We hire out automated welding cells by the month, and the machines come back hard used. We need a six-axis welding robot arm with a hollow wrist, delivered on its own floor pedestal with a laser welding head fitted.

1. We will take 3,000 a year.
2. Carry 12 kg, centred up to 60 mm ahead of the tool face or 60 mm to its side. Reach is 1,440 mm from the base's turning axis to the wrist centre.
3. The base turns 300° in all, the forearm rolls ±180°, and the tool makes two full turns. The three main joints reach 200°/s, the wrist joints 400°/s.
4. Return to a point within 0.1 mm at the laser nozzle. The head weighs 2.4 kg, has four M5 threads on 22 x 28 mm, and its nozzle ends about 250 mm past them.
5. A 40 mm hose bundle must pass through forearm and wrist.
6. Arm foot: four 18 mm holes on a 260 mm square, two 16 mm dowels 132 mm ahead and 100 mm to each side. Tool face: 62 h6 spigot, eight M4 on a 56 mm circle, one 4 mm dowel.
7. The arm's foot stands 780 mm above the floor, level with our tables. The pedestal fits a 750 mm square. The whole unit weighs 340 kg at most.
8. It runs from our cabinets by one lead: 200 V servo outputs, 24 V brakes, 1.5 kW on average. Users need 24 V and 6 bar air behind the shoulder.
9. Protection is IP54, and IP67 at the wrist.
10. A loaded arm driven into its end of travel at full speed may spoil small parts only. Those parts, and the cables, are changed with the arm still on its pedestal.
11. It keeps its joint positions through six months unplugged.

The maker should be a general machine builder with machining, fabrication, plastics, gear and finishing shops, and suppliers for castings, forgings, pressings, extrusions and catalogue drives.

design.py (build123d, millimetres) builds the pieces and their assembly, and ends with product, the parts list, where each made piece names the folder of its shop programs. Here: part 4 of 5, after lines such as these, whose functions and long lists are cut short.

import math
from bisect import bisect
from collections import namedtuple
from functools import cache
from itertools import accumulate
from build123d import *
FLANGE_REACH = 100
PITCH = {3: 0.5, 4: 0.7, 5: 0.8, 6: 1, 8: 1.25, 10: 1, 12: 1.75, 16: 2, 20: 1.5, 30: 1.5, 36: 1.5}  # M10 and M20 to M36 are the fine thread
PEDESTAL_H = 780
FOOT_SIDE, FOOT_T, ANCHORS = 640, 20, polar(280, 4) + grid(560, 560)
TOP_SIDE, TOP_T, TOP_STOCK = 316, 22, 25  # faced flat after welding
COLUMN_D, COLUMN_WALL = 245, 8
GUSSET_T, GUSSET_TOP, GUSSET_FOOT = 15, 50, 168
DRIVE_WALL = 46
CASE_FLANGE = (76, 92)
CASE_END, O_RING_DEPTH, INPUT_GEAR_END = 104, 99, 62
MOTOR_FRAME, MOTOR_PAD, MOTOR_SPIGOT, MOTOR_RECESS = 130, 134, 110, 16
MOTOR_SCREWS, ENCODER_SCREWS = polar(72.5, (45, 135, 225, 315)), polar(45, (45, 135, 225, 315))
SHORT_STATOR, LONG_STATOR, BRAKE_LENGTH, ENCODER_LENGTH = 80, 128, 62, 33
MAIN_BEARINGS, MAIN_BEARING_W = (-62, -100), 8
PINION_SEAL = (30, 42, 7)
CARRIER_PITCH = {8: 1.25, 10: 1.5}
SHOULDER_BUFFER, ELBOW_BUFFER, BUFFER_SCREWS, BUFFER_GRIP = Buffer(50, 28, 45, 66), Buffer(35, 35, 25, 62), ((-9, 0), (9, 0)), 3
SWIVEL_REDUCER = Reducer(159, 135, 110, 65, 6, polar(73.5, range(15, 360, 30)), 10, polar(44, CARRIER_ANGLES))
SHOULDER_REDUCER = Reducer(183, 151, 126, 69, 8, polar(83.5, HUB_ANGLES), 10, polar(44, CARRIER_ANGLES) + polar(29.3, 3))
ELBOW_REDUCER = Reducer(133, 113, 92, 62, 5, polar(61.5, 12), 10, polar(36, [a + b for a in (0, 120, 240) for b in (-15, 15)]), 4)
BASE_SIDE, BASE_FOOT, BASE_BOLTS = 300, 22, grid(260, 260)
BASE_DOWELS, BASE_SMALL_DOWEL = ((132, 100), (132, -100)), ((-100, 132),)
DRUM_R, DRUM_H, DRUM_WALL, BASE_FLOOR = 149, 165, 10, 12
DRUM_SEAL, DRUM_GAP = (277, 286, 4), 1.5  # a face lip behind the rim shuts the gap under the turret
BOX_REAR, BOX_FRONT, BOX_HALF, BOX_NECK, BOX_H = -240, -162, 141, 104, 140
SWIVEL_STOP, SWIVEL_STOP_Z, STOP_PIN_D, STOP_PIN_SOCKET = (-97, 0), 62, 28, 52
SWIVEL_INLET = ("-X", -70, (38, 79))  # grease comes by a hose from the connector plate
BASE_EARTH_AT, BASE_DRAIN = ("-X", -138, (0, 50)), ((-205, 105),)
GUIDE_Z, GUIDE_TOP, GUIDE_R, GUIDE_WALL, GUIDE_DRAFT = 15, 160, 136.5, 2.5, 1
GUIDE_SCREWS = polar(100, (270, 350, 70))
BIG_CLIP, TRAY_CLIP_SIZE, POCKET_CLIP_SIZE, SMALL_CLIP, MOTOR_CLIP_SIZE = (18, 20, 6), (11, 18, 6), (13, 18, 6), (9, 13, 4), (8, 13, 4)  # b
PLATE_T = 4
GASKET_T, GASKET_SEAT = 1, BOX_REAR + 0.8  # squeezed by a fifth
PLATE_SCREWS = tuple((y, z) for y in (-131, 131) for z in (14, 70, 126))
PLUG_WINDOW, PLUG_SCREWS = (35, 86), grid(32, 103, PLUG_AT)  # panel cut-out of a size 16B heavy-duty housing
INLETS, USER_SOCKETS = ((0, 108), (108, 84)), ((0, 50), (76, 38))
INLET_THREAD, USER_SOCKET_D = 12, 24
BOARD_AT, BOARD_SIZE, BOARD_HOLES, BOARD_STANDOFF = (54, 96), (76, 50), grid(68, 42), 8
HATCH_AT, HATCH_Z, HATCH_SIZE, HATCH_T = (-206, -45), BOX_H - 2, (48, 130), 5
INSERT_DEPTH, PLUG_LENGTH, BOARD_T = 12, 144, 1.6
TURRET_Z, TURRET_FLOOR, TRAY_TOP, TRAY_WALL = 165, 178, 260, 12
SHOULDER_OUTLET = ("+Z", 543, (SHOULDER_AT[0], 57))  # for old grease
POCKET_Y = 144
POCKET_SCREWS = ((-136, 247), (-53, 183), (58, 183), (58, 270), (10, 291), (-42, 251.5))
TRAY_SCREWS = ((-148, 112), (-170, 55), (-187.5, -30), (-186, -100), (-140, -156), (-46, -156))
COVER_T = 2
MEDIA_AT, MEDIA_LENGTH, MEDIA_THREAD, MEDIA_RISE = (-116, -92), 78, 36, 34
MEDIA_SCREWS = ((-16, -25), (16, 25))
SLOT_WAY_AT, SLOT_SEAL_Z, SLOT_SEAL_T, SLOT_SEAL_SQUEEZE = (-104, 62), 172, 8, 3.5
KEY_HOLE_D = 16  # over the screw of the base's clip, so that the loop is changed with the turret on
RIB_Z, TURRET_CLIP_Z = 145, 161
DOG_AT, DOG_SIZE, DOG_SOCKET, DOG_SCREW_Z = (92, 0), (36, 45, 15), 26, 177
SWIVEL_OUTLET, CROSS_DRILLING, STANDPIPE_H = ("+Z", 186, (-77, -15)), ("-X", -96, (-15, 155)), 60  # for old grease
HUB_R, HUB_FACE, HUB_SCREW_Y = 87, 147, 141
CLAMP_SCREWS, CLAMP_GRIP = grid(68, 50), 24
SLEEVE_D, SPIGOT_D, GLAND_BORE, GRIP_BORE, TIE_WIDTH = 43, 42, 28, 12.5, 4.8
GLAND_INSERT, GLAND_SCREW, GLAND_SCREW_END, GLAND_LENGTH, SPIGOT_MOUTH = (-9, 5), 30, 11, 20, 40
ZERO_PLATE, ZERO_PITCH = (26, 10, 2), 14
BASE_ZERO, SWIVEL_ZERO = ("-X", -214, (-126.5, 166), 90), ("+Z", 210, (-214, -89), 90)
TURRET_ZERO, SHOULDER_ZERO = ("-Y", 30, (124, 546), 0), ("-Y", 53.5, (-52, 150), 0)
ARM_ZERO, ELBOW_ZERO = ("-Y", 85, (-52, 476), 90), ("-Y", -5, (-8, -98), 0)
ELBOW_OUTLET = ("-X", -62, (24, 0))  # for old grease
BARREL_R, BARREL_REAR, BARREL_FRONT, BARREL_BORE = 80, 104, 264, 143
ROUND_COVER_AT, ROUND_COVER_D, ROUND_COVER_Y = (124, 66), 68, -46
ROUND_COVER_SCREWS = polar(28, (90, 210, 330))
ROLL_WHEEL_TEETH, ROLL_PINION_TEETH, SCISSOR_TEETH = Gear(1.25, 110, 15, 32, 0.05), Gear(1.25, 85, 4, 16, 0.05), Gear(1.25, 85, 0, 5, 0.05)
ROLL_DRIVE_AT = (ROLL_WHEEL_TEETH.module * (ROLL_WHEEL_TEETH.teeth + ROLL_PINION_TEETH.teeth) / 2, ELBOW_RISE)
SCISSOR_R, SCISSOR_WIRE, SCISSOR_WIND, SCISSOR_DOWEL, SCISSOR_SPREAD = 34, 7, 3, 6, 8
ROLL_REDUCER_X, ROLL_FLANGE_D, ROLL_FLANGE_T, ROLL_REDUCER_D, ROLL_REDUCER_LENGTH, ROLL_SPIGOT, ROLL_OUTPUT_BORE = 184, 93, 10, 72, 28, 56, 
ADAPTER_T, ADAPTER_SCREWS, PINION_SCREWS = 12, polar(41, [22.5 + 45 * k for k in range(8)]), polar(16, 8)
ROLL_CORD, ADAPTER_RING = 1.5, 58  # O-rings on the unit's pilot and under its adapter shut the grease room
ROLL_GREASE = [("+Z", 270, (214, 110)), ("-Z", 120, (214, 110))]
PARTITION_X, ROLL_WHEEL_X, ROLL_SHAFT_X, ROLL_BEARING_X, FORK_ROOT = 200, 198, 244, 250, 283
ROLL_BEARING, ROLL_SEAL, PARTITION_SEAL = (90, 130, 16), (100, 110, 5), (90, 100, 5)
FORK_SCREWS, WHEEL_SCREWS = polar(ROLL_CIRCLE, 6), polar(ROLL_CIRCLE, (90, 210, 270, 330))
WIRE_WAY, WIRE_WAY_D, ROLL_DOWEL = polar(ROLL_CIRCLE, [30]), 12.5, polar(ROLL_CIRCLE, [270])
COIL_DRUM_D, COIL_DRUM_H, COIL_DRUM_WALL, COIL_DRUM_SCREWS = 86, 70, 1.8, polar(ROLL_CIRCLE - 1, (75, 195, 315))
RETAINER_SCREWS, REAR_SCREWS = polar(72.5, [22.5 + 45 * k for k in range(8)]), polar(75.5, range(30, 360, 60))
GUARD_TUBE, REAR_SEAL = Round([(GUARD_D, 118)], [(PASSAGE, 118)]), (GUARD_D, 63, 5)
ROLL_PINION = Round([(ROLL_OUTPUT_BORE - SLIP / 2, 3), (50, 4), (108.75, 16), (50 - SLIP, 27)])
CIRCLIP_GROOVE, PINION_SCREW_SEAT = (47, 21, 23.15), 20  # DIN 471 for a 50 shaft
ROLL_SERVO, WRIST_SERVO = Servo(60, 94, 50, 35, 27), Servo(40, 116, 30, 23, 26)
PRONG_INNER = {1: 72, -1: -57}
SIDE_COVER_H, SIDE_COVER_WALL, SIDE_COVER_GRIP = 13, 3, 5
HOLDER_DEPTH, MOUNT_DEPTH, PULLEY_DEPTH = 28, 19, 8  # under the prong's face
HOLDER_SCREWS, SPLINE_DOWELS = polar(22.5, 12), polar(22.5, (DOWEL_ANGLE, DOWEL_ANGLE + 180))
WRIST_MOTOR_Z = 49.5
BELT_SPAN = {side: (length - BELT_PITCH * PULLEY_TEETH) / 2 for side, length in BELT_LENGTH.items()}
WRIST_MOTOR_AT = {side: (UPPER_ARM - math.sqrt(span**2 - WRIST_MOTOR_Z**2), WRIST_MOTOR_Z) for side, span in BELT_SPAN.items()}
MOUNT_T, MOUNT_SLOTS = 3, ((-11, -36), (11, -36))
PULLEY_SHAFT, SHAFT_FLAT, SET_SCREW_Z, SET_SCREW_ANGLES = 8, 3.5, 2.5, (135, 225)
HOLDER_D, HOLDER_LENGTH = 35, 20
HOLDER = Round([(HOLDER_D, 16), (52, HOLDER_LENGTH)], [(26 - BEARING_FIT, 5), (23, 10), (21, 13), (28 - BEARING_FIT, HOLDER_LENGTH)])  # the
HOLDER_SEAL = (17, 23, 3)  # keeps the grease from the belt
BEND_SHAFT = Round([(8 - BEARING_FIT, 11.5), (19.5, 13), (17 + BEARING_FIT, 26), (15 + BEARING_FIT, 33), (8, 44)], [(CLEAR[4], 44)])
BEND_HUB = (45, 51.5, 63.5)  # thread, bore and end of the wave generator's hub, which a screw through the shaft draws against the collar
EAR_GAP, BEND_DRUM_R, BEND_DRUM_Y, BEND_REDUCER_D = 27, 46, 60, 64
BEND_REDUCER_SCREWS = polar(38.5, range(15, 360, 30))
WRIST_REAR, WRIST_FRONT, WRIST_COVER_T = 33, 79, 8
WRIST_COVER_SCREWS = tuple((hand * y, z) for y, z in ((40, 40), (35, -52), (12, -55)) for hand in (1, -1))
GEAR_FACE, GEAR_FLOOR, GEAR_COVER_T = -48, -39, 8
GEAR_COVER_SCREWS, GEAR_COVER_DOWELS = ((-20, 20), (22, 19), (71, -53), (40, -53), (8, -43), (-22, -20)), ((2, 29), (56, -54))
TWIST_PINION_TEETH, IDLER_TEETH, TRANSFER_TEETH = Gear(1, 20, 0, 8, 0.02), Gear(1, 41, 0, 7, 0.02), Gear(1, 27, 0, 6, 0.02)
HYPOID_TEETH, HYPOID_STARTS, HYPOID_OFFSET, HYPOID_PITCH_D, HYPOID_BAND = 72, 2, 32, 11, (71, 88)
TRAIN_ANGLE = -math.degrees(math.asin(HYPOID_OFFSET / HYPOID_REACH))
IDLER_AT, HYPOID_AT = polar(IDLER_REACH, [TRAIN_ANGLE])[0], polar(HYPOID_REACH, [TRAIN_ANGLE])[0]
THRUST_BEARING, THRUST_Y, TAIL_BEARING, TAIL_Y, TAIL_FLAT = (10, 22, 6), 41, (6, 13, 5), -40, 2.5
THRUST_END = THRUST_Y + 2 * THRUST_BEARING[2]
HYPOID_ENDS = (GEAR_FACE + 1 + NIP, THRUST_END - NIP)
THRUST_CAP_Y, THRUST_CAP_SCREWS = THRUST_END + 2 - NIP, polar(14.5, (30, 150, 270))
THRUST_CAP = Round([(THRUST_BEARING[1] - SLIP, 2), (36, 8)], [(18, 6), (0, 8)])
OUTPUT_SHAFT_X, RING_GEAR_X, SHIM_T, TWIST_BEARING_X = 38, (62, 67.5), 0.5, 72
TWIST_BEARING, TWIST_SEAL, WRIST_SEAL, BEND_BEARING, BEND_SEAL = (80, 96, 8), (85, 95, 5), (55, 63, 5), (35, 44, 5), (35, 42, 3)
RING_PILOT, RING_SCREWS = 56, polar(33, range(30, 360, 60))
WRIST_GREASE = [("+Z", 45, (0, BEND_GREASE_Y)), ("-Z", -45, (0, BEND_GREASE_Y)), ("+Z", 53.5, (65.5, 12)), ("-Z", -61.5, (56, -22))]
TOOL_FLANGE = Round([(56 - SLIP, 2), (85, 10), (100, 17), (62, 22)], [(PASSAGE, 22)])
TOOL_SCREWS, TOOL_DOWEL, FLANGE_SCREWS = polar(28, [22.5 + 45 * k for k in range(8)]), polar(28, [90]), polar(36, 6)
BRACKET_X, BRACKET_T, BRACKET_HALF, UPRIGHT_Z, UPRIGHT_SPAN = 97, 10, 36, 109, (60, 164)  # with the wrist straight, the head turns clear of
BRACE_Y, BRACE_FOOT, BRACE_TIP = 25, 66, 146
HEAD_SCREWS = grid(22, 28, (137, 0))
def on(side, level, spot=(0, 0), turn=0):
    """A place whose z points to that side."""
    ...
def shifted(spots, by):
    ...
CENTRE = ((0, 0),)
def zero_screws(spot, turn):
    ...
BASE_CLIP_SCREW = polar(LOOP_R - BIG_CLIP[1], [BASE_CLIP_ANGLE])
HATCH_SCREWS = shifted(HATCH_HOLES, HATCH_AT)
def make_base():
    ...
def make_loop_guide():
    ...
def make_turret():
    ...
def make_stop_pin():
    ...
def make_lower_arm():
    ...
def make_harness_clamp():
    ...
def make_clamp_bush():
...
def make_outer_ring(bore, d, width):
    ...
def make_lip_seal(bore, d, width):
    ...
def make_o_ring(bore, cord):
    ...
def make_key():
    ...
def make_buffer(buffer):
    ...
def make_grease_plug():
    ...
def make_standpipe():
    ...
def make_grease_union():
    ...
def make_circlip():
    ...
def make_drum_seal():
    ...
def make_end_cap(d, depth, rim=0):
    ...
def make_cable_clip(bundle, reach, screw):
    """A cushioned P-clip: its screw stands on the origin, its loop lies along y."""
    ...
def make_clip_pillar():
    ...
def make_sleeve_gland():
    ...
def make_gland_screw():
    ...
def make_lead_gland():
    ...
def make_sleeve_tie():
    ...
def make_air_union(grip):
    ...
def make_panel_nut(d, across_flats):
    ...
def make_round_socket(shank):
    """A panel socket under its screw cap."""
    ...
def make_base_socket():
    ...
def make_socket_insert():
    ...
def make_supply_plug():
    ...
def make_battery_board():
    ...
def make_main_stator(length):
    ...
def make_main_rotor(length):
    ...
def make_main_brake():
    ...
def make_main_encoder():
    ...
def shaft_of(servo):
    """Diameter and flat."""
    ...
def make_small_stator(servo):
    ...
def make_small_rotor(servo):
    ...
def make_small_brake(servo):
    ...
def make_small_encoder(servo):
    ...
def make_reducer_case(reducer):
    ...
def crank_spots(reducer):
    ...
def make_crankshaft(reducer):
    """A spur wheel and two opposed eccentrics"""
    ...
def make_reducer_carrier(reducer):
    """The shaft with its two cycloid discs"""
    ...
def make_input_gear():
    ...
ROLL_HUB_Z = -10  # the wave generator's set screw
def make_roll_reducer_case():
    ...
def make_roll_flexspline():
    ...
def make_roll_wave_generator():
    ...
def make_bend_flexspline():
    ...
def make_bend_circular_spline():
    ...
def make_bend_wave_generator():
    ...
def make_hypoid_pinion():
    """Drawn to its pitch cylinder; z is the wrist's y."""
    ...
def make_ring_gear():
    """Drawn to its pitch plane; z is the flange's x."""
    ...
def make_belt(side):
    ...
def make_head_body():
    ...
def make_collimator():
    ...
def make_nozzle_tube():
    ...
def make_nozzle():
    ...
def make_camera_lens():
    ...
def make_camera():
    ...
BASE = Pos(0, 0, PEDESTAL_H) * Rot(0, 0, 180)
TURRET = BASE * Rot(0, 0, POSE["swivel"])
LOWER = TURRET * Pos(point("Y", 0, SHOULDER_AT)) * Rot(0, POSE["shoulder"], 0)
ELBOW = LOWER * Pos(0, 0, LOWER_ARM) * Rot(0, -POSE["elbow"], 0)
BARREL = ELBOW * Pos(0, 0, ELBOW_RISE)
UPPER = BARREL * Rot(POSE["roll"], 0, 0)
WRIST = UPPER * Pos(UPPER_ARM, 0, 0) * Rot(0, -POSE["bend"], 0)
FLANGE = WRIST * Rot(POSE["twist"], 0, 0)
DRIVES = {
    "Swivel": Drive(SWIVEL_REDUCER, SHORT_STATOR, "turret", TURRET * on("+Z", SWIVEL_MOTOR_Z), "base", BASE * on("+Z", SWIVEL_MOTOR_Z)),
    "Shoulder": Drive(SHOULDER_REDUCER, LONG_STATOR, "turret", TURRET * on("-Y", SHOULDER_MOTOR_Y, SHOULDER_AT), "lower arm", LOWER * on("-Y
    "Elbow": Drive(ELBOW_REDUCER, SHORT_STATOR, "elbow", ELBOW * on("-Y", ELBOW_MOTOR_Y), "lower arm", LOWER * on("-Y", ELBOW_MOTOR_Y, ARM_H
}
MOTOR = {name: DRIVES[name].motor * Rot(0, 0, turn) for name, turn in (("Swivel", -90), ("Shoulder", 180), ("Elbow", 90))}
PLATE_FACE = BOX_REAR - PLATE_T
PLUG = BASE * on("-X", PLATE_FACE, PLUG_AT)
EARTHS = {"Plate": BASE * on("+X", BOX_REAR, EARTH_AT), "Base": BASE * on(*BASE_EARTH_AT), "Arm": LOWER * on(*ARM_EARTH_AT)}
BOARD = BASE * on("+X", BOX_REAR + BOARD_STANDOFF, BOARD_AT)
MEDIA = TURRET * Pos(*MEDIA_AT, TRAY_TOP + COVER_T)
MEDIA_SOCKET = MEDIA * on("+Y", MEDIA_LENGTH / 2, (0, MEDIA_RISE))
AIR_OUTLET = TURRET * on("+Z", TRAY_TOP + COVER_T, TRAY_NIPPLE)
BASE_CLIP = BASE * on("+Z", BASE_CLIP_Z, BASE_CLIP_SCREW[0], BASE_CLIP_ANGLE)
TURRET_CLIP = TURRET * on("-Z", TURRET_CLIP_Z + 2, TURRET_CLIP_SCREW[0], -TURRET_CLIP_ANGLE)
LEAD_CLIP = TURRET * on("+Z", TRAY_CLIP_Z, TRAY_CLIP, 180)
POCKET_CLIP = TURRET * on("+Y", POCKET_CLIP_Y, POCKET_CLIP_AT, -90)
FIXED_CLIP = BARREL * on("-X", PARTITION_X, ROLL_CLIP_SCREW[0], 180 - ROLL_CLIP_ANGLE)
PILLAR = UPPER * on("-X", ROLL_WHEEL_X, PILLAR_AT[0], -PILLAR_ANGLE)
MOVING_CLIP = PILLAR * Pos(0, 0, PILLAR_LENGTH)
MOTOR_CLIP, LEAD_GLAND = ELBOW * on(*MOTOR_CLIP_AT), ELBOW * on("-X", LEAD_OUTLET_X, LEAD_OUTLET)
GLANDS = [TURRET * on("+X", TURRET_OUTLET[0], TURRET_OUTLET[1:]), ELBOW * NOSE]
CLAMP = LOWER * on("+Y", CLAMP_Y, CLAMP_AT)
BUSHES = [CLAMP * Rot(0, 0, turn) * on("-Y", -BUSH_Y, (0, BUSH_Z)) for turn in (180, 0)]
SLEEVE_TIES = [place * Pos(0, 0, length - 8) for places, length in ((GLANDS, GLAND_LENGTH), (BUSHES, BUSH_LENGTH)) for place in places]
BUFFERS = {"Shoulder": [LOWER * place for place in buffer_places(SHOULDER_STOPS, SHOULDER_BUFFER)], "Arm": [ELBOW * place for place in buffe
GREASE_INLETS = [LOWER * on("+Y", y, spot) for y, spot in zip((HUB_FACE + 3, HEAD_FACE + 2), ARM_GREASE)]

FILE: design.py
GREASE_UNION, STANDPIPE = BASE * on(*SWIVEL_INLET), TURRET * on(*SWIVEL_OUTLET)
GREASE_OUTLETS = [STANDPIPE * Pos(0, 0, STANDPIPE_H), TURRET * on(*SHOULDER_OUTLET), ELBOW * on(*ELBOW_OUTLET)]
TAPER_PLUGS = [TURRET * on(*CROSS_DRILLING), *(ELBOW * on(*port) for port in ROLL_GREASE)]
WRIST_PLUGS = [WRIST * on(*port) for port in WRIST_GREASE]
ZERO_PLATES = {name: (body, frame * on(*seat)) for name, body, frame, seat in (
    ("Turret", "turret", TURRET, TURRET_ZERO), ("Lower arm", "lower arm", LOWER, ARM_ZERO), ("Elbow", "elbow", ELBOW, ELBOW_ZERO), ("Shoulder", "lower arm", LOWER, SHOULDER_ZERO),
    ("Base", "base", BASE, BASE_ZERO), ("Swivel", "turret", TURRET, SWIVEL_ZERO))}

ROLL_REDUCER = ELBOW * on("+X", ROLL_REDUCER_X, ROLL_DRIVE_AT)
FLANK_PLAY = math.degrees((ROLL_WHEEL_TEETH.backlash + ROLL_PINION_TEETH.backlash) / (ROLL_PINION_TEETH.module * ROLL_PINION_TEETH.teeth))
ROLL_OUTPUT = ROLL_REDUCER * Rot(0, 0, -FLANK_PLAY)
PINION = ROLL_OUTPUT * Pos(0, 0, ROLL_REDUCER_LENGTH - ROLL_PINION.outer[0][1])
SCISSOR = PINION * on("+Z", ROLL_PINION_TEETH.end, turn=2 * FLANK_PLAY)
ADAPTER = ELBOW * on("-X", ROLL_REDUCER_X - ROLL_FLANGE_T, ROLL_DRIVE_AT)
ROLL_MOTOR = ADAPTER * Pos(0, 0, ADAPTER_T)
SIDES = (1, -1)
HOLDERS = {side: UPPER * on(OUTWARD[side], sunk(side, HOLDER_DEPTH), BEND_AT) for side in SIDES}
WRIST_MOTOR = {side: UPPER * on(OUTWARD[-side], sunk(side, MOUNT_DEPTH), WRIST_MOTOR_AT[side], 90 - 90 * side) for side in SIDES}
MOUNTS = {side: WRIST_MOTOR[side] * Pos(0, 0, -MOUNT_T) for side in SIDES}
TWIST_INPUT = WRIST * on("-Y", sunk(-1, HOLDER_DEPTH), turn=TRAIN_ANGLE)
MOTOR_PULLEYS = [WRIST_MOTOR[side] * on("-Z", PULLEY_DEPTH - MOUNT_DEPTH) for side in SIDES]
PULLEYS = MOTOR_PULLEYS + [place * Pos(0, 0, HOLDER_DEPTH - PULLEY_DEPTH) for place in (HOLDERS[1], TWIST_INPUT)]
SET_SCREWS = [place * way_in * Pos(0, 0, PULLEY_SHAFT / 2 + 5) for place in PULLEYS for way_in in SET_SCREW_WAYS] + [ROLL_REDUCER * on("+X", shaft_of(ROLL_SERVO)[1] + 5, (0, ROLL_HUB_Z))]
BELTS = {side: UPPER * on("-Y", sunk(side, PULLEY_DEPTH - 10), WRIST_MOTOR_AT[side], -math.degrees(math.asin(WRIST_MOTOR_Z / BELT_SPAN[side]))) for side in SIDES}
HYPOID = WRIST * on("+Y", 0, HYPOID_AT, -TRAIN_ANGLE)
THRUST_BEARINGS = [HYPOID * Pos(0, 0, THRUST_Y + k * THRUST_BEARING[2]) for k in (0, 1)]
IDLER_SHAFT = WRIST * on("-Y", GEAR_FLOOR + 6, IDLER_AT, TRAIN_ANGLE)
TOOL_FLANGE_X = FLANGE_REACH - TOOL_FLANGE.outer[-1][1]
INPUT_BEARING, PULLEY_BEARING, IDLER_BEARING = (17, 26, 5), (15, 28, 7), (8, 16, 5)
PULLEY_BEARINGS = [place * Pos(0, 0, HOLDER_LENGTH - PULLEY_BEARING[2]) for place in HOLDERS.values()]
BEND_INPUT = HOLDERS[1] * Pos(0, 0, -BEND_SHAFT.outer[1][1])
THRUST_WASHER, TAIL_WASHER, GUIDE_WASHER, DRUM_WASHER = (4.3, 12, 1), (3.2, 9, 0.8), (6.4, 12, 1.6), (4.3, 9, 0.8)

# Socket cap screws: thread, length, body, and where the heads bear
Screws = namedtuple("Screws", "d length body places")


def pattern(frame, side, level, spots):
    return [frame * on(side, level, spot) for spot in spots]


SCREWS = {
    "Base bolt": Screws(16, 40, "base", pattern(BASE, "+Z", BASE_FOOT + 1, BASE_BOLTS)),
    "Connector plate screw": Screws(5, 12, "base", pattern(BASE, "-X", PLATE_FACE, PLATE_SCREWS)),
    "Socket screw": Screws(4, 8, "base", pattern(BASE, "-X", PLATE_FACE - 4, PLUG_SCREWS)),
    **{f"{name} earth stud": Screws(4, length, body, [EARTHS[name] * Pos(0, 0, 1.5)]) for name, length, body in (("Plate", 6, "base"), ("Base", 8, "base"), ("Arm", 8, "lower arm"))},
    **{f"{name} zero screw": Screws(3, 8, body, pattern(place, "+Z", ZERO_PLATE[2], zero_screws((0, 0), 0))) for name, (body, place) in ZERO_PLATES.items()},
    "Board screw": Screws(3, 6, "base", pattern(BOARD, "+Z", BOARD_T, BOARD_HOLES)),
    "Hatch screw": Screws(5, 12, "base", pattern(BASE, "+Z", HATCH_Z + HATCH_T, HATCH_SCREWS)),
    "Base clip screw": Screws(6, 10, "base", pattern(BASE_CLIP, "+Z", 2, CENTRE)),
    "Guide screw": Screws(6, 10, "base", pattern(BASE, "+Z", GUIDE_Z + GUIDE_WALL + GUIDE_WASHER[2], GUIDE_SCREWS)),
    "Turret clip screw": Screws(6, 12, "turret", [TURRET_CLIP * on("-Z", 0), LEAD_CLIP * Pos(0, 0, 2), POCKET_CLIP * Pos(0, 0, 2)]),
    "Dog screw": Screws(6, 16, "turret", [TURRET * on("+Z", DOG_SCREW_Z, DOG_AT)]),
    "Tray cover screw": Screws(5, 10, "turret", pattern(TURRET, "+Z", TRAY_TOP + COVER_T, TRAY_SCREWS)),
    "Socket housing screw": Screws(5, 10, "turret", pattern(MEDIA, "-Z", -COVER_T, MEDIA_SCREWS)),
    "Pocket cover screw": Screws(5, 10, "turret", pattern(TURRET, "+Y", POCKET_Y + COVER_T, POCKET_SCREWS)),
    "Swivel case screw": Screws(6, 30, "base", pattern(DRIVES["Swivel"].case, "+Z", -CASE_FLANGE[0], SWIVEL_REDUCER.case_spots)),
    "Shoulder case screw": Screws(8, 40, "lower arm", pattern(LOWER, "+Y", HUB_SCREW_Y, SHOULDER_REDUCER.case_spots)),
    "Elbow case screw": Screws(5, 30, "lower arm", pattern(DRIVES["Elbow"].case, "+Z", -CASE_FLANGE[0], ELBOW_REDUCER.case_spots)),
    **{f"{name} carrier screw": Screws(d.reducer.carrier_screw, 45, d.motor_body, pattern(d.motor, "+Z", -MOTOR_RECESS, d.reducer.carrier_spots)) for name, d in DRIVES.items()},
    **{f"{name} motor screw": Screws(8, 25, d.motor_body, pattern(d.motor, "+Z", 12, MOTOR_SCREWS)) for name, d in DRIVES.items()},
    **{f"{name} gear screw": Screws(5, 30, f"{name.lower()} rotor", pattern(d.motor, "-Z", -INPUT_GEAR_END, CENTRE)) for name, d in DRIVES.items()},
    "Clamp screw": Screws(6, 35, "lower arm", pattern(CLAMP, "+Z", CLAMP_GRIP, CLAMP_SCREWS)),
    **{f"{name} buffer screw": Screws(6, 12, body, [head for place in BUFFERS[name] for head in pattern(place, "+Z", BUFFER_GRIP, BUFFER_SCREWS)])
       for name, body in (("Shoulder", "lower arm"), ("Arm", "elbow"))},
    "Motor clip screw": Screws(4, 10, "elbow", pattern(MOTOR_CLIP, "+Z", 2, CENTRE)),
    "Round cover screw": Screws(4, 10, "elbow", pattern(ELBOW, "-Y", ROUND_COVER_Y - COVER_T, shifted(ROUND_COVER_SCREWS, ROUND_COVER_AT))),
    "Rear cover screw": Screws(4, 20, "elbow", pattern(BARREL, "-X", BARREL_REAR - 10, REAR_SCREWS)),
    "Retainer screw": Screws(5, 20, "elbow", pattern(BARREL, "+X", BARREL_FRONT + 11, RETAINER_SCREWS)),
    "Adapter screw": Screws(5, 35, "elbow", pattern(ADAPTER, "+Z", ADAPTER_T, ADAPTER_SCREWS)),
    "Roll motor screw": Screws(5, 16, "elbow", pattern(ROLL_MOTOR, "+Z", 6, ROLL_MOTOR_SCREWS)),
    "Fixed clip screw": Screws(4, 6, "elbow", pattern(FIXED_CLIP, "+Z", 2, CENTRE)),
    "Pinion screw": Screws(6, 25, "roll pinion", pattern(PINION, "+Z", PINION_SCREW_SEAT, PINION_SCREWS)),
    "Drum screw": Screws(4, 10, "upper arm", pattern(UPPER, "-X", ROLL_WHEEL_X - COIL_DRUM_WALL - DRUM_WASHER[2], COIL_DRUM_SCREWS)),
    "Moving clip screw": Screws(4, 8, "upper arm", pattern(MOVING_CLIP, "+Z", 2, CENTRE)),
    "Wheel screw": Screws(6, 50, "upper arm", pattern(UPPER, "-X", ROLL_WHEEL_X + 7, WHEEL_SCREWS)),
    "Fork screw": Screws(6, 90, "upper arm", pattern(UPPER, "-X", ROLL_WHEEL_X + 7, FORK_SCREWS)),
    "Bend holder screw": Screws(3, 20, "upper arm", pattern(HOLDERS[1], "+Z", HOLDER_LENGTH, HOLDER_SCREWS)),
    "Twist holder screw": Screws(3, 10, "upper arm", pattern(HOLDERS[-1], "+Z", HOLDER_LENGTH, HOLDER_SCREWS[::2])),
    **{f"{name} motor screw": Screws(3, 8, "upper arm", pattern(MOUNTS[side], "-Z", 0, WRIST_MOTOR_SCREWS)) for name, side in (("Bend", 1), ("Twist", -1))},
    **{f"{name} mount screw": Screws(5, 12, "upper arm", pattern(MOUNTS[side], "-Z", 0, MOUNT_SLOTS)) for name, side in (("Bend", 1), ("Twist", -1))},
    **{f"{name} cover screw": Screws(4, 12, "upper arm", pattern(UPPER, OUTWARD[side], sunk(side, -SIDE_COVER_GRIP), side_screws(side))) for name, side in (("Bend", 1), ("Twist", -1))},
    "Bend reducer screw": Screws(3, 12, "wrist", pattern(WRIST, "+Y", BEND_DRUM_Y + 5, BEND_REDUCER_SCREWS)),
    "Gear cover screw": Screws(3, 10, "wrist", pattern(WRIST, "-Y", GEAR_FACE - 4.5, GEAR_COVER_SCREWS)),
    "Draw screw": Screws(4, 50, "bend input", [BEND_INPUT * Pos(0, 0, BEND_SHAFT.outer[-1][1])]),
    "Thrust screw": Screws(4, 10, "hypoid pinion", [HYPOID * on("+Z", THRUST_END + THRUST_WASHER[2])]),
    "Tail screw": Screws(3, 8, "hypoid pinion", [HYPOID * on("-Z", GEAR_FACE + 1 - TAIL_WASHER[2])]),
    "Thrust cap screw": Screws(3, 12, "wrist", pattern(WRIST, "+Y", THRUST_END + THRUST_CAP.outer[-1][1], shifted(THRUST_CAP_SCREWS, HYPOID_AT))),
    "Ring gear screw": Screws(4, 12, "flange", pattern(FLANGE, "+X", OUTPUT_SHAFT_X + RING_SCREW_SEAT, RING_SCREWS)),
    "Wrist cover screw": Screws(4, 10, "wrist", pattern(WRIST, "+X", WRIST_FRONT + 3.5, WRIST_COVER_SCREWS)),
    "Flange screw": Screws(4, 16, "flange", pattern(FLANGE, "+X", TOOL_FLANGE_X + 11, FLANGE_SCREWS)),
    "Tool screw": Screws(4, 14, "flange", pattern(FLANGE, "+X", BRACKET_X + BRACKET_T, TOOL_SCREWS)),
    "Brace screw": Screws(5, 20, "flange", pattern(FLANGE, "-X", BRACKET_X, BRACE_FEET)),
    "Head plate screw": Screws(5, 16, "flange", pattern(FLANGE, "+Z", UPRIGHT_Z + 4.5, UPRIGHT_FIXINGS)),
    "Head screw": Screws(5, 20, "flange", pattern(FLANGE, "-Z", UPRIGHT_Z, HEAD_SCREWS)),
}


def screws(name):
    return [place * make_cap_screw(*SCREWS[name][:2]) for place in SCREWS[name].places]


def crank_places(name):
    return pattern(DRIVES[name].motor, "+Z", 0, crank_spots(DRIVES[name].reducer))


def main_bearings(name):
    drive = DRIVES[name]
    return [drive.case * Pos(0, 0, z) * make_ring(drive.reducer.carrier_d + 0.06, drive.reducer.carrier_d + 12, MAIN_BEARING_W) for z in MAIN_BEARINGS]


if __name__ == "__main__":
    assembly = Compound(children=[
        Location() * make_pedestal_foot(),  # Pedestal foot-1
        Pos(0, 0, FOOT_T) * make_pedestal_column(),  # Pedestal column-1
        *[Rot(0, 0, a) * on("-Y", GUSSET_T / 2, (COLUMN_D / 2, FOOT_T)) * make_pedestal_gusset() for a in range(45, 360, 90)],  # Pedestal gusset
        Pos(0, 0, PEDESTAL_H - TOP_T) * Rot(0, 0, 180) * make_pedestal_top(),  # Pedestal top-1
        *[place * make_ring(0, 16, 28) for place in pattern(BASE, "+Z", -13, BASE_DOWELS)],  # Base dowel
        BASE * make_base(),  # Base-1
        *[place * make_ring(17, 30, 3) for place in pattern(BASE, "+Z", BASE_FOOT - 2, BASE_BOLTS)],  # Base washer
        BASE * on("+Z", SWIVEL_STOP_Z - STOP_PIN_SOCKET, SWIVEL_STOP) * make_stop_pin(),  # Stop pin-1
        BASE * make_loop_guide(),  # Loop guide-1
        *[place * make_ring(*GUIDE_WASHER) for place in pattern(BASE, "+Z", GUIDE_Z + GUIDE_WALL, GUIDE_SCREWS)],  # Guide washer
        BASE * on("+Z", DRUM_H - DRUM_SEAL[2]) * make_drum_seal(),  # Drum seal-1
        BASE * on("+Z", 0, BASE_DRAIN[0]) * make_ring(3, 6, 6),  # Drain filter-1
        GREASE_UNION * make_grease_union(),  # Grease union-1
        BASE * on("+Z", HATCH_Z - GASKET_T, HATCH_AT) * make_hatch_gasket(),  # Hatch gasket-1
        BASE * on("+Z", HATCH_Z, HATCH_AT) * make_service_hatch(),  # Service hatch-1
        BASE * on("+X", PLATE_FACE) * make_connector_plate(),  # Connector plate-1
        BASE * on("+X", BOX_REAR) * make_connector_gasket(),  # Connector gasket-1
        PLUG * make_base_socket(),  # Base socket-1
        PLUG * make_socket_insert(),  # Socket insert-1
        PLUG * make_supply_plug(),  # Supply plug-1
        BASE * on("-X", PLATE_FACE, INLETS[0]) * make_air_union(PLATE_T),  # Air inlet-1
        BASE * on("-X", PLATE_FACE, INLETS[1]) * make_air_union(PLATE_T),  # Grease inlet-1
        *[place * make_panel_nut(INLET_THREAD, 17) for place in [*pattern(BASE, "+X", BOX_REAR, INLETS), AIR_OUTLET * on("-Z", -COVER_T)]],  # Union nut
        *[place * make_panel_nut(USER_SOCKET_D, 30) for place in pattern(BASE, "+X", BOX_REAR, USER_SOCKETS)],  # Socket nut
        *[place * make_round_socket(USER_SOCKET_D) for place in pattern(BASE, "-X", PLATE_FACE, USER_SOCKETS)],  # User socket
        *[place * make_ring(3, 4.2, PLATE_T + BOARD_STANDOFF) for place in pattern(BOARD, "+Z", -PLATE_T - BOARD_STANDOFF, BOARD_HOLES)],  # Board standoff
        *[place * Pos(0, 0, 1) * make_ring(4.3, 9, 0.5) for place in EARTHS.values()],  # Earth lock washer
        BOARD * make_battery_board(),  # Battery board-1
        *[place * make_cable_clip(*BIG_CLIP) for place in (BASE_CLIP, TURRET_CLIP)],  # Loop clip
        TURRET * make_turret(),  # Turret-1
        TURRET * on("-Y", DOG_SIZE[2] / 2, (DOG_AT[0], RIB_Z + DOG_SOCKET)) * make_stop_dog(),  # Stop dog-1
        TURRET * on("+Z", TURRET_FLOOR, BASE_CLIP_SCREW[0]) * make_end_cap(KEY_HOLE_D + 0.3, 8, 2),  # Key hole cap-1
        TURRET * Pos(0, 0, SLOT_SEAL_Z) * make_slot_seal(),  # Slot seal-1
        STANDPIPE * make_standpipe(),  # Standpipe-1
        *[place * make_set_screw(10, 8) for place in TAPER_PLUGS],  # Taper plug
        *[place * make_zero_plate() for _, place in ZERO_PLATES.values()],  # Zero plate
        LEAD_CLIP * make_cable_clip(*TRAY_CLIP_SIZE),  # Lead clip-1
        POCKET_CLIP * make_cable_clip(*POCKET_CLIP_SIZE),  # Pocket clip-1
        TURRET * Pos(0, 0, TRAY_TOP) * make_tray_cover(),  # Tray cover-1
        TURRET * on("-Y", POCKET_Y + COVER_T) * make_pocket_cover(),  # Pocket cover-1
        MEDIA * make_socket_housing(),  # Socket housing-1
        MEDIA_SOCKET * make_round_socket(MEDIA_THREAD),  # Media socket-1
        MEDIA * on("-Y", -MEDIA_LENGTH / 2, (0, MEDIA_RISE)) * make_end_cap(MEDIA_THREAD, 10, 2),  # Housing cap-1
        AIR_OUTLET * make_air_union(COVER_T),  # Air outlet-1
        *[place * make_sleeve_gland() for place in GLANDS],  # Sleeve gland
        *[place * Pos(0, 0, GLAND_INSERT[0]) * make_ring(GRIP_BORE, GLAND_BORE + 0.3, GLAND_INSERT[1] - GLAND_INSERT[0]) for place in GLANDS],  # Gland insert
        *[place * make_gland_screw() for place in GLANDS],  # Gland screw
        *[place * make_sleeve_tie() for place in SLEEVE_TIES],  # Sleeve tie
        MOTOR["Swivel"] * make_main_stator(SHORT_STATOR),  # Swivel stator-1
        MOTOR["Swivel"] * make_main_rotor(SHORT_STATOR),  # Swivel rotor-1
        MOTOR["Swivel"] * Pos(0, 0, SHORT_STATOR) * make_main_brake(),  # Swivel brake-1
        MOTOR["Swivel"] * Pos(0, 0, SHORT_STATOR + BRAKE_LENGTH) * make_main_encoder(),  # Swivel encoder-1
        MOTOR["Swivel"] * make_input_gear(),  # Swivel input gear-1
        DRIVES["Swivel"].motor * make_reducer_carrier(SWIVEL_REDUCER),  # Swivel carrier-1
        DRIVES["Swivel"].case * make_reducer_case(SWIVEL_REDUCER),  # Swivel reducer case-1
        *[place * make_crankshaft(SWIVEL_REDUCER) for place in crank_places("Swivel")],  # Swivel crankshaft
        *main_bearings("Swivel"),  # Swivel main bearing
        DRIVES["Swivel"].case * Pos(0, 0, -O_RING_DEPTH) * make_o_ring(SWIVEL_REDUCER.body_d - 3, 2),  # Swivel O-ring-1
        MOTOR["Shoulder"] * make_main_stator(LONG_STATOR),  # Shoulder stator-1
        MOTOR["Shoulder"] * make_main_rotor(LONG_STATOR),  # Shoulder rotor-1
        MOTOR["Shoulder"] * Pos(0, 0, LONG_STATOR) * make_main_brake(),  # Shoulder brake-1
        MOTOR["Shoulder"] * Pos(0, 0, LONG_STATOR + BRAKE_LENGTH) * make_main_encoder(),  # Shoulder encoder-1
        MOTOR["Shoulder"] * make_input_gear(),  # Shoulder input gear-1
        DRIVES["Shoulder"].motor * make_reducer_carrier(SHOULDER_REDUCER),  # Shoulder carrier-1
        DRIVES["Shoulder"].case * make_reducer_case(SHOULDER_REDUCER),  # Shoulder reducer case-1
        *[place * make_crankshaft(SHOULDER_REDUCER) for place in crank_places("Shoulder")],  # Shoulder crankshaft
        *main_bearings("Shoulder"),  # Shoulder main bearing
        DRIVES["Shoulder"].case * Pos(0, 0, -O_RING_DEPTH) * make_o_ring(SHOULDER_REDUCER.body_d - 3, 2),  # Shoulder O-ring-1
        MOTOR["Elbow"] * make_main_stator(SHORT_STATOR),  # Elbow stator-1
        MOTOR["Elbow"] * make_main_rotor(SHORT_STATOR),  # Elbow rotor-1
        MOTOR["Elbow"] * Pos(0, 0, SHORT_STATOR) * make_main_brake(),  # Elbow brake-1
        MOTOR["Elbow"] * Pos(0, 0, SHORT_STATOR + BRAKE_LENGTH) * make_main_encoder(),  # Elbow encoder-1
        MOTOR["Elbow"] * make_input_gear(),  # Elbow input gear-1
        DRIVES["Elbow"].motor * make_reducer_carrier(ELBOW_REDUCER),  # Elbow carrier-1
        DRIVES["Elbow"].case * make_reducer_case(ELBOW_REDUCER),  # Elbow reducer case-1
        *[place * make_crankshaft(ELBOW_REDUCER) for place in crank_places("Elbow")],  # Elbow crankshaft
        *main_bearings("Elbow"),  # Elbow main bearing
        DRIVES["Elbow"].case * Pos(0, 0, -O_RING_DEPTH) * make_o_ring(ELBOW_REDUCER.body_d - 3, 2),  # Elbow O-ring-1
        *[place * make_key() for place in MOTOR.values()],  # Motor key
        *[d.motor * on("-Z", -MOTOR_RECESS - d.reducer.screw_plate) * make_lip_seal(*PINION_SEAL) for d in DRIVES.values()],  # Input seal
        DRIVES["Elbow"].motor * Pos(0, 0, -MOTOR_RECESS - ELBOW_REDUCER.screw_plate) * make_screw_plate(),  # Screw plate-1
        LOWER * make_lower_arm(),  # Lower arm-1
        CLAMP * make_harness_clamp(),  # Harness clamp-1
        *[place * make_clamp_bush() for place in BUSHES],  # Clamp bush
        *[place * make_grease_plug() for place in GREASE_INLETS + GREASE_OUTLETS],  # Grease plug
        *[place * make_buffer(SHOULDER_BUFFER) for place in BUFFERS["Shoulder"]],  # Shoulder buffer
        *[place * make_buffer(ELBOW_BUFFER) for place in BUFFERS["Arm"]],  # Arm buffer
        ELBOW * make_elbow_housing(),  # Elbow housing-1
        ELBOW * on("-Y", ROUND_COVER_Y, ROUND_COVER_AT) * make_round_cover(),  # Round cover-1
        LEAD_GLAND * make_lead_gland(),  # Lead gland-1
        MOTOR_CLIP * make_cable_clip(*MOTOR_CLIP_SIZE),  # Motor clip-1
        ELBOW * on("+X", GEAR_CAP_X, ROLL_DRIVE_AT) * make_end_cap(GEAR_CAP[0] + 0.3, GEAR_CAP[1]),  # Gear cap-1
        BARREL * on("+X", BARREL_REAR - 14) * make_rear_cover(),  # Rear cover-1
        BARREL * on("-X", BARREL_REAR) * make_lip_seal(*REAR_SEAL),  # Rear seal-1
        BARREL * on("+X", PARTITION_X) * make_partition(),  # Partition-1
        BARREL * on("+X", PARTITION_X) * make_lip_seal(*PARTITION_SEAL),  # Partition seal-1
        BARREL * on("+X", ROLL_BEARING_X) * make_outer_ring(*ROLL_BEARING),  # Roll bearing outer-1

        UPPER * on("+X", ROLL_BEARING_X) * make_inner_ring(*ROLL_BEARING),  # Roll bearing inner-1
        BARREL * on("+X", BARREL_FRONT) * make_roll_retainer(),  # Roll retainer-1
        BARREL * on("-X", BARREL_FRONT + 16.5) * make_lip_seal(*ROLL_SEAL),  # Roll seal-1
        ADAPTER * make_roll_adapter(),  # Roll adapter-1
        ROLL_REDUCER * Pos(0, 0, 1) * make_o_ring(ROLL_REDUCER_D, ROLL_CORD),  # Roll O-ring-1
        ADAPTER * Pos(0, 0, -0.4) * make_o_ring(ADAPTER_RING, ROLL_CORD),  # Adapter O-ring-1
        ROLL_MOTOR * make_small_stator(ROLL_SERVO),  # Roll stator-1
        ROLL_MOTOR * make_small_rotor(ROLL_SERVO),  # Roll rotor-1
        ROLL_MOTOR * make_small_brake(ROLL_SERVO),  # Roll brake-1
        ROLL_MOTOR * make_small_encoder(ROLL_SERVO),  # Roll encoder-1
        ROLL_REDUCER * make_roll_reducer_case(),  # Roll circular spline-1
        ROLL_OUTPUT * make_roll_flexspline(),  # Roll flexspline-1
        ROLL_REDUCER * make_roll_wave_generator(),  # Roll wave generator-1
        PINION * make_roll_pinion(),  # Roll pinion-1
        PINION * on("+Z", ROLL_PINION_TEETH.start, PINION_DOWEL_AT) * make_ring(0, SCISSOR_DOWEL, 16),  # Pinion dowel-1
        PINION * on("+Z", SPRING_FLOOR + SCISSOR_WIRE / 2, turn=SPRING_MOUTH) * make_scissor_spring(),  # Scissor spring-1
        SCISSOR * make_scissor_gear(),  # Scissor gear-1
        SCISSOR * on("-Z", SCISSOR_TEETH.end, SCISSOR_DOWEL_AT) * make_ring(0, SCISSOR_DOWEL, 12),  # Scissor dowel-1
        PINION * Pos(0, 0, CIRCLIP_GROOVE[1] + 0.1) * make_circlip(),  # Scissor circlip-1
        UPPER * on("+X", ROLL_WHEEL_X) * make_roll_wheel(),  # Roll wheel-1
        UPPER * on("+X", ROLL_SHAFT_X) * make_roll_shaft(),  # Roll shaft-1
        UPPER * on("+X", FORK_ROOT - 8, ROLL_DOWEL[0]) * make_ring(0, 6, 16),  # Roll dowel-1
        UPPER * on("-X", ROLL_WHEEL_X + 10) * make_guard_tube(),  # Guard tube-1
        PILLAR * make_clip_pillar(),  # Clip pillar-1
        UPPER * on("+X", ROLL_WHEEL_X) * Rot(0, 180, 0) * make_coil_drum(),  # Coil drum-1
        *[place * make_ring(*DRUM_WASHER) for place in pattern(UPPER, "-X", ROLL_WHEEL_X - COIL_DRUM_WALL, COIL_DRUM_SCREWS)],  # Drum washer
        *[place * make_cable_clip(*SMALL_CLIP) for place in (FIXED_CLIP, MOVING_CLIP)],  # Roll clip
        UPPER * make_upper_arm(),  # Upper arm-1
        UPPER * make_bend_cover(),  # Bend cover-1
        UPPER * make_twist_cover(),  # Twist cover-1
        *[place * make_small_stator(WRIST_SERVO) for place in WRIST_MOTOR.values()],  # Wrist stator
        *[place * make_small_rotor(WRIST_SERVO) for place in WRIST_MOTOR.values()],  # Wrist rotor
        *[place * make_small_brake(WRIST_SERVO) for place in WRIST_MOTOR.values()],  # Wrist brake
        *[place * make_small_encoder(WRIST_SERVO) for place in WRIST_MOTOR.values()],  # Wrist encoder
        *[place * make_motor_mount() for place in MOUNTS.values()],  # Motor mount
        *[place * make_pulley() for place in PULLEYS],  # Pulley
        *[place * make_set_screw(3, 5) for place in SET_SCREWS],  # Set screw
        *[place * Pos(0, 0, z) * make_pulley_flange() for place in MOTOR_PULLEYS for z in (5, 14)],  # Pulley flange
        BELTS[1] * make_belt(1),  # Bend belt-1
        BELTS[-1] * make_belt(-1),  # Twist belt-1
        *[place * make_shaft_holder() for place in HOLDERS.values()],  # Shaft holder
        *[place * make_outer_ring(*INPUT_BEARING) for place in HOLDERS.values()],  # Input bearing outer
        *[place * make_inner_ring(*INPUT_BEARING) for place in HOLDERS.values()],  # Input bearing inner
        *[place * on("-Z", HOLDER.inner[1][1]) * make_lip_seal(*HOLDER_SEAL) for place in HOLDERS.values()],  # Holder seal
        *[place * make_outer_ring(*PULLEY_BEARING) for place in PULLEY_BEARINGS],  # Pulley bearing outer
        *[place * make_inner_ring(*PULLEY_BEARING) for place in PULLEY_BEARINGS],  # Pulley bearing inner
        BEND_INPUT * make_bend_shaft(),  # Bend shaft-1
        TWIST_INPUT * Pos(0, 0, -TWIST_PINION_TEETH.end) * make_twist_pinion(),  # Twist pinion-1
        UPPER * on("+Y", 0, BEND_AT) * make_bend_circular_spline(),  # Bend circular spline-1
        *[place * make_ring(0, 4, 16) for place in pattern(UPPER, "+Y", PRONG_INNER[1] - 7.5, shifted(SPLINE_DOWELS, BEND_AT))],  # Spline dowel
        UPPER * on("+Y", 0, BEND_AT) * make_bend_wave_generator(),  # Bend wave generator-1
        WRIST * on("+Y", 0) * make_bend_flexspline(),  # Bend flexspline-1
        WRIST * make_wrist_body(),  # Wrist body-1
        *[place * make_set_screw(6, 6) for place in WRIST_PLUGS],  # Wrist plug
        *[place * make_ring(0, 4, 12) for place in pattern(WRIST, "-Y", GEAR_FACE + 6, GEAR_COVER_DOWELS)],  # Gear cover dowel
        WRIST * on("-Y", GEAR_FACE) * make_gear_cover(),  # Gear cover-1
        WRIST * on("-Y", GEAR_FACE) * make_outer_ring(*BEND_BEARING),  # Bend bearing outer-1
        WRIST * on("-Y", GEAR_FACE) * make_inner_ring(*BEND_BEARING),  # Bend bearing inner-1
        WRIST * on("+Y", GEAR_FACE - GEAR_COVER_T) * make_lip_seal(*BEND_SEAL),  # Bend seal-1
        IDLER_SHAFT * make_idler_pin(),  # Idler pin-1
        IDLER_SHAFT * Pos(0, 0, 9) * make_inner_ring(*IDLER_BEARING),  # Idler bearing inner-1
        IDLER_SHAFT * Pos(0, 0, 9) * make_outer_ring(*IDLER_BEARING),  # Idler bearing outer-1
        IDLER_SHAFT * Pos(0, 0, 7) * make_idler_gear(),  # Idler gear-1
        HYPOID * Pos(0, 0, GEAR_FACE + 1) * make_transfer_gear(),  # Transfer gear-1
        HYPOID * on("-Z", GEAR_FACE + 1) * make_ring(*TAIL_WASHER),  # Tail washer-1
        HYPOID * make_hypoid_pinion(),  # Hypoid pinion-1
        HYPOID * Pos(0, 0, TAIL_Y) * make_outer_ring(*TAIL_BEARING),  # Tail bearing outer-1
        HYPOID * Pos(0, 0, TAIL_Y) * make_inner_ring(*TAIL_BEARING),  # Tail bearing inner-1
        *[place * make_outer_ring(*THRUST_BEARING) for place in THRUST_BEARINGS],  # Thrust bearing outer
        *[place * make_inner_ring(*THRUST_BEARING) for place in THRUST_BEARINGS],  # Thrust bearing inner
        HYPOID * Pos(0, 0, THRUST_END) * make_ring(*THRUST_WASHER),  # Thrust washer-1
        WRIST * on("+Y", THRUST_END, HYPOID_AT) * make_thrust_cap(),  # Thrust cap-1
        WRIST * on("+X", OUTPUT_SHAFT_X + 1) * make_lip_seal(*WRIST_SEAL),  # Wrist seal-1
        FLANGE * on("+X", OUTPUT_SHAFT_X) * make_output_shaft(),  # Output shaft-1
        FLANGE * on("+X", RING_GEAR_X[1]) * make_mesh_shim(),  # Mesh shim-1
        FLANGE * on("+X", 0) * make_ring_gear(),  # Ring gear-1
        WRIST * on("+X", TWIST_BEARING_X) * make_outer_ring(*TWIST_BEARING),  # Twist bearing outer-1
        FLANGE * on("+X", TWIST_BEARING_X) * make_inner_ring(*TWIST_BEARING),  # Twist bearing inner-1
        WRIST * on("+X", WRIST_FRONT) * make_wrist_cover(),  # Wrist cover-1
        WRIST * on("-X", WRIST_FRONT + WRIST_COVER_T) * make_lip_seal(*TWIST_SEAL),  # Twist seal-1
        FLANGE * on("+X", TOOL_FLANGE_X) * make_tool_flange(),  # Tool flange-1
        FLANGE * on("+X", FLANGE_REACH - 6, TOOL_DOWEL[0]) * make_ring(0, 4, 12),  # Tool dowel-1
        FLANGE * on("+X", BRACKET_X) * make_head_bracket(),  # Head bracket-1
        *[FLANGE * on("-Y", y + BRACKET_T / 2) * make_head_brace() for y in (-BRACE_Y, BRACE_Y)],  # Head brace
        FLANGE * Pos(0, 0, UPRIGHT_Z) * make_head_plate(),  # Head plate-1
        FLANGE * make_head_body(),  # Head body-1
        FLANGE * make_collimator(),  # Collimator-1
        FLANGE * make_nozzle_tube(),  # Nozzle tube-1
        FLANGE * make_nozzle(),  # Nozzle-1
        FLANGE * make_camera_lens(),  # Camera lens-1
        FLANGE * make_camera(),  # Camera-1
        *screws("Base bolt"),  # Base bolt
        *screws("Connector plate screw"),  # Connector plate screw
        *screws("Socket screw"),  # Socket screw
        *screws("Plate earth stud"),  # Plate earth stud
        *screws("Base earth stud"),  # Base earth stud
        *screws("Arm earth stud"),  # Arm earth stud
        *screws("Turret zero screw"),  # Turret zero screw
        *screws("Lower arm zero screw"),  # Lower arm zero screw
        *screws("Elbow zero screw"),  # Elbow zero screw
        *screws("Shoulder zero screw"),  # Shoulder zero screw
        *screws("Base zero screw"),  # Base zero screw
        *screws("Swivel zero screw"),  # Swivel zero screw
        *screws("Dog screw"),  # Dog screw
        *screws("Board screw"),  # Board screw
        *screws("Hatch screw"),  # Hatch screw
        *screws("Base clip screw"),  # Base clip screw
        *screws("Guide screw"),  # Guide screw
        *screws("Turret clip screw"),  # Turret clip screw
        *screws("Tray cover screw"),  # Tray cover screw
        *screws("Socket housing screw"),  # Socket housing screw
        *screws("Pocket cover screw"),  # Pocket cover screw
        *screws("Swivel case screw"),  # Swivel case screw
        *screws("Shoulder case screw"),  # Shoulder case screw
        *screws("Elbow case screw"),  # Elbow case screw
        *screws("Swivel carrier screw"),  # Swivel carrier screw
        *screws("Shoulder carrier screw"),  # Shoulder carrier screw
        *screws("Elbow carrier screw"),  # Elbow carrier screw
        *screws("Swivel motor screw"),  # Swivel motor screw
        *screws("Shoulder motor screw"),  # Shoulder motor screw
        *screws("Elbow motor screw"),  # Elbow motor screw
        *screws("Swivel gear screw"),  # Swivel gear screw
        *screws("Shoulder gear screw"),  # Shoulder gear screw
        *screws("Elbow gear screw"),  # Elbow gear screw
        *screws("Clamp screw"),  # Clamp screw
        *screws("Shoulder buffer screw"),  # Shoulder buffer screw
        *screws("Arm buffer screw"),  # Arm buffer screw
        *screws("Motor clip screw"),  # Motor clip screw
        *screws("Round cover screw"),  # Round cover screw
        *screws("Rear cover screw"),  # Rear cover screw
        *screws("Retainer screw"),  # Retainer screw
        *screws("Adapter screw"),  # Adapter screw
        *screws("Roll motor screw"),  # Roll motor screw
        *screws("Fixed clip screw"),  # Fixed clip screw
        *screws("Pinion screw"),  # Pinion screw
        *screws("Drum screw"),  # Drum screw
        *screws("Moving clip screw"),  # Moving clip screw
        *screws("Wheel screw"),  # Wheel screw
        *screws("Fork screw"),  # Fork screw
        *screws("Bend holder screw"),  # Bend holder screw
        *screws("Twist holder screw"),  # Twist holder screw
        *screws("Bend motor screw"),  # Bend motor screw
        *screws("Twist motor screw"),  # Twist motor screw
        *screws("Bend mount screw"),  # Bend mount screw
        *screws("Twist mount screw"),  # Twist mount screw
        *screws("Bend cover screw"),  # Bend cover screw
        *screws("Twist cover screw"),  # Twist cover screw
        *screws("Bend reducer screw"),  # Bend reducer screw
        *screws("Gear cover screw"),  # Gear cover screw
        *screws("Draw screw"),  # Draw screw
        *screws("Thrust screw"),  # Thrust screw
        *screws("Tail screw"),  # Tail screw
        *screws("Thrust cap screw"),  # Thrust cap screw
        *screws("Ring gear screw"),  # Ring gear screw
        *screws("Wrist cover screw"),  # Wrist cover screw
        *screws("Flange screw"),  # Flange screw
        *screws("Tool screw"),  # Tool screw
        *screws("Brace screw"),  # Brace screw
        *screws("Head plate screw"),  # Head plate screw
        *screws("Head screw"),  # Head screw
    ])

    # ============================================================ Pieces
    BLUE, BLACK, ZINC, MOTOR_BLACK = "#1558b4 paint", "#141615 paint", "zinc steel", "#1a1a1c paint"
    IRON, CAST_AL, PLATE_AL, STEEL, SHEET, SHAFT_STEEL, GEAR_STEEL = (
        "cast iron", "aluminium A356", "aluminium 6061-T6", "mild steel S235", "steel DC01", "steel C45", "alloy steel 42CrMo4")
    # 42CrMo4 is bought quenched and tempered to 30 HRC; A356 castings are heat-treated to T6 at the foundry
    MADE = {
        (STEEL, BLACK): ["Pedestal foot", "Pedestal column", "Pedestal gusset", "Pedestal top", "Service hatch"],
        (IRON, BLUE): ["Base", "Turret"],
        (CAST_AL, BLUE): ["Lower arm", "Harness clamp", "Elbow housing", "Upper arm", "Wrist body"],
        ("aluminium A380", BLUE): ["Bend cover", "Twist cover"],
        (SHEET, BLUE): ["Tray cover", "Pocket cover", "Round cover"],
        (STEEL, ZINC): ["Connector plate"],
        ("rubber", "black rubber"): ["Connector gasket", "Hatch gasket"],
        ("rubber NBR", "grey rubber"): ["Clamp bush"],
        ("HDPE", "white plastic"): ["Loop guide", "Coil drum"],
        ("foam", "black rubber"): ["Slot seal"],
        ("spring steel", "steel"): ["Mesh shim", "Scissor spring"],
        (SHEET, ZINC): ["Motor mount", "Pulley flange", "Zero plate"],
        ("aluminium 6063-T6", BLUE): ["Socket housing"],
        (PLATE_AL, BLUE): ["Rear cover", "Roll retainer", "Roll adapter", "Wrist cover", "Gear cover", "Thrust cap"],
        (PLATE_AL, "aluminium"): ["Partition", "Pulley", "Head bracket", "Head plate", "Head brace", "Guard tube"],
        (SHAFT_STEEL, "steel"): ["Roll shaft", "Shaft holder", "Bend shaft", "Idler pin", "Output shaft"],
        (SHAFT_STEEL, "nickel"): ["Tool flange"],
        (GEAR_STEEL, "steel"): ["Roll wheel", "Roll pinion", "Scissor gear", "Twist pinion", "Idler gear", "Transfer gear"],
        (GEAR_STEEL, "blackened steel"): ["Stop pin", "Stop dog", "Screw plate"],
        ("FR4", "green plastic"): ["Battery board"],
    }
    pieces = {name: {"folder": name.lower().replace(" ", "_"), "material": material, "finish": finish} for (material, finish), names in MADE.items() for name in names}
    PAINTED_OVER = ("Tray cover", "Pocket cover", "Shoulder case", "Rear cover", "Bend cover", "Twist cover", "Thrust cap", "Wrist cover", "Gear cover")
    for name, kind in SCREWS.items():
        finish = BLUE if name.startswith(PAINTED_OVER) else ZINC if name.startswith(("Connector", "Socket", "Board")) or "earth" in name or "zero" in name else "blackened steel"
        pieces[name] = {"bought": f"ISO4762 M{kind.d}x{kind.length}", "finish": finish}

    def threads(d, spots, start, end, male=False, pitch=None):
        return [{"male": male, "d": d, "pitch": pitch or PITCH[d], "from": [*spot, start], "to": [*spot, end]} for spot in spots]

    def buy(name, sold_as, material, finish, grams, tapped=None):
        pieces[name] = {"bought": sold_as, "material": material, "finish": finish, "grams": grams, **({"threads": tapped} if tapped else {})}

    def buy_servo(name, rating, grams, stator_threads=None, rotor_threads=None):
        sold_as = f"AC servo motor 200 V {rating}, with 24 V brake and absolute encoder"
        for part, share, finish, tapped in (("stator", 0.55, MOTOR_BLACK, stator_threads), ("rotor", 0.2, "steel", rotor_threads), ("brake", 0.2, MOTOR_BLACK, None), ("encoder", 0.05, MOTOR_BLACK, None)):
            buy(f"{name} {part}", sold_as, "steel", finish, round(grams * share), tapped)

    RATIO = {"Swivel": 104, "Shoulder": 130, "Elbow": 104, "Roll": 50, "Bend": 80}
    # At full speed the motors of axes 1 to 6 turn at 4510, 4980, 4510, 5070, 6270 and 5670 rpm
    SHORT_SERVO, LONG_SERVO = (f"{rating} at 3000 rpm, 5000 rpm at most" for rating in ("900 W 2.9 N m", "1800 W 5.73 N m"))
    for name, rating, motor_grams, torque, grams in (("Swivel", SHORT_SERVO, 6500, 412, 6300), ("Shoulder", LONG_SERVO, 8600, 600, 8900), ("Elbow", SHORT_SERVO, 6500, 245, 3800)):
        reducer, sold_as = DRIVES[name].reducer, f"two-stage cycloidal reducer {torque} N m, ratio {RATIO[name]}, with main bearings and input gear"
        buy_servo(name, rating, motor_grams, rotor_threads=threads(5, CENTRE, -40, -26))
        buy(f"{name} reducer case", sold_as, "steel", BLUE, round(0.33 * grams), name == "Shoulder" and threads(8, reducer.case_spots, -CASE_FLANGE[1], -CASE_FLANGE[0]))
        buy(f"{name} carrier", sold_as, "steel", "steel", round(0.53 * grams), threads(reducer.carrier_screw, reducer.carrier_spots, -DRIVE_WALL, -DRIVE_WALL - 19, pitch=CARRIER_PITCH[reducer.carrier_screw]))
        buy(f"{name} crankshaft", sold_as, "steel", "blackened steel", round(0.025 * grams))
        buy(f"{name} main bearing", sold_as, "steel", "steel", round(0.022 * grams))
        buy(f"{name} input gear", sold_as, "steel", "blackened steel", 170)
        pieces[f"{name} O-ring"] = {"bought": f"ORING {reducer.body_d - 3}x2", "material": "rubber NBR"}
    buy_servo("Roll", "200 W 0.64 N m at 3000 rpm, 7000 rpm at most, oil-sealed shaft", 1400)
    buy_servo("Wrist", "150 W 0.477 N m at 3000 rpm, 7000 rpm at most", 800, threads(3, WRIST_MOTOR_SCREWS, 0, 6))
    ROLL_UNIT, BEND_UNIT = (f"high-torque strain wave reducer size {size}, {torque} N m, ratio {RATIO[name]}, with crossed roller bearing" for name, size, torque in (("Roll", 20, 33), ("Bend", 17, 29)))
    HYPOID_SET = f"high-ratio hypoid reducer set {HYPOID_STARTS}:{HYPOID_TEETH}, module 1, case-hardened and lapped as a pair"
    buy("Roll circular spline", ROLL_UNIT, "steel", "steel", 620)
    buy("Roll flexspline", ROLL_UNIT, "steel", "steel", 270, threads(6, PINION_SCREWS, ROLL_REDUCER_LENGTH, ROLL_REDUCER_LENGTH - 9.5))
    buy("Roll wave generator", ROLL_UNIT, "steel", "blackened steel", 90, [{"male": False, "d": 3, "pitch": PITCH[3], "from": [6, 0, ROLL_HUB_Z], "to": [11.5, 0, ROLL_HUB_Z]}])
    for name, bore in (("Roll", ROLL_REDUCER_D), ("Adapter", ADAPTER_RING)):
        pieces[f"{name} O-ring"] = {"bought": f"ORING {bore}x{ROLL_CORD}", "material": "rubber NBR"}
    buy("Bend circular spline", BEND_UNIT, "steel", "steel", 200, threads(3, HOLDER_SCREWS, PRONG_INNER[1], PRONG_INNER[1] - 8.5))
    buy("Bend flexspline", BEND_UNIT, "steel", BLUE, 430)
    buy("Bend wave generator", BEND_UNIT, "steel", "blackened steel", 65, threads(4, CENTRE, BEND_HUB[1], BEND_HUB[0]))
    buy("Hypoid pinion", HYPOID_SET, "steel", "blackened steel", 50, threads(3, CENTRE, HYPOID_ENDS[0], HYPOID_ENDS[0] + 9) + threads(4, CENTRE, HYPOID_ENDS[1], HYPOID_ENDS[1] - 11))
    buy("Ring gear", HYPOID_SET, "steel", "blackened steel", 160, threads(4, RING_SCREWS, *RING_GEAR_X[::-1]))
    for ring_name, share in (("inner", 0.45), ("outer", 0.55)):
        pieces[f"Tail bearing {ring_name}"] = {"bought": "BEARING 686"}
        # Both rings of these are pressed, so they have the wider clearance C3
        for name, number, size, grams in (("Input", 6803, INPUT_BEARING, 7), ("Pulley", 6902, PULLEY_BEARING, 16), ("Idler", 688, IDLER_BEARING, 4)):
            buy(f"{name} bearing {ring_name}", "sealed ball bearing {} C3, {} x {} x {}".format(number, *size), "steel", "steel", round(grams * share))
        for name, sold_as, grams in (("Roll", "crossed roller bearing 90 x 130 x 16", 750), ("Twist", "crossed roller bearing 80 x 96 x 8", 110), ("Bend", "sealed ball bearing 6707, 35 x 44 x 5", 15),
                                     ("Thrust", "angular contact ball bearing 7900, 10 x 22 x 6, matched back to back with preload", 9)):
            buy(f"{name} bearing {ring_name}", sold_as, "steel", "steel", round(grams * share))
    for name, size in (("Input", PINION_SEAL), ("Rear", REAR_SEAL), ("Partition", PARTITION_SEAL), ("Roll", ROLL_SEAL), ("Holder", HOLDER_SEAL), ("Bend", BEND_SEAL), ("Wrist", WRIST_SEAL), ("Twist", TWIST_SEAL)):
        buy(f"{name} seal", "radial shaft seal {} x {} x {}".format(*size), "rubber NBR", "black rubber", round(size[1] * size[2] / 30))
    buy("Drum seal", "axial face seal {} x {} x {}".format(*DRUM_SEAL), "rubber NBR", "black rubber", 30)
    HEAD, CONNECTOR = "fibre laser welding head 2 kW, 200 mm focus, with camera", "heavy-duty connector size 16B, modular, 72 poles, 16 A motor contacts, with hood and locking lever"
    for name, finish, grams in (("Head body", "#4a4c4a paint", 1700), ("Collimator", "aluminium", 200), ("Nozzle tube", "#77797a paint", 160), ("Nozzle", "copper", 40), ("Camera lens", "black paint", 90), ("Camera", "#dedbc4 paint", 210)):
        buy(name, HEAD, "aluminium", finish, grams, name == "Head body" and threads(5, HEAD_SCREWS, UPRIGHT_Z + BRACKET_T, UPRIGHT_Z + BRACKET_T + 12))
    buy("Base socket", CONNECTOR, "aluminium", "#9a9c9a paint", 190)
    buy("Socket insert", CONNECTOR, "PC", "grey plastic", 90)
    buy("Supply plug", CONNECTOR, "aluminium", "#b4b5b3 paint", 480)
    UNION, NIPPLE = "bulkhead push-in union M12 x 1 for 6 mm hose", "bulkhead grease nipple M12 x 1 for 6 mm hose"
    for name, sold_as, grip in (("Air inlet", f"{UNION}, inlet", PLATE_T), ("Grease inlet", NIPPLE, PLATE_T), ("Air outlet", f"{UNION}, outlet", COVER_T)):
        buy(name, sold_as, "brass", "brass", 35, threads(INLET_THREAD, CENTRE, 0, -grip - 12, True, 1))
    buy("Union nut", "panel nut M12 x 1", "brass", "brass", 6, threads(INLET_THREAD, CENTRE, 0, 5, pitch=1))
    buy("User socket", "round panel socket 24 V, with screw cap", "PA6", "black plastic", 40, threads(USER_SOCKET_D, CENTRE, 0, -14, True, 1))
    buy("Socket nut", "panel nut M24 x 1", "brass", "nickel", 13, threads(USER_SOCKET_D, CENTRE, 0, 5, pitch=1))
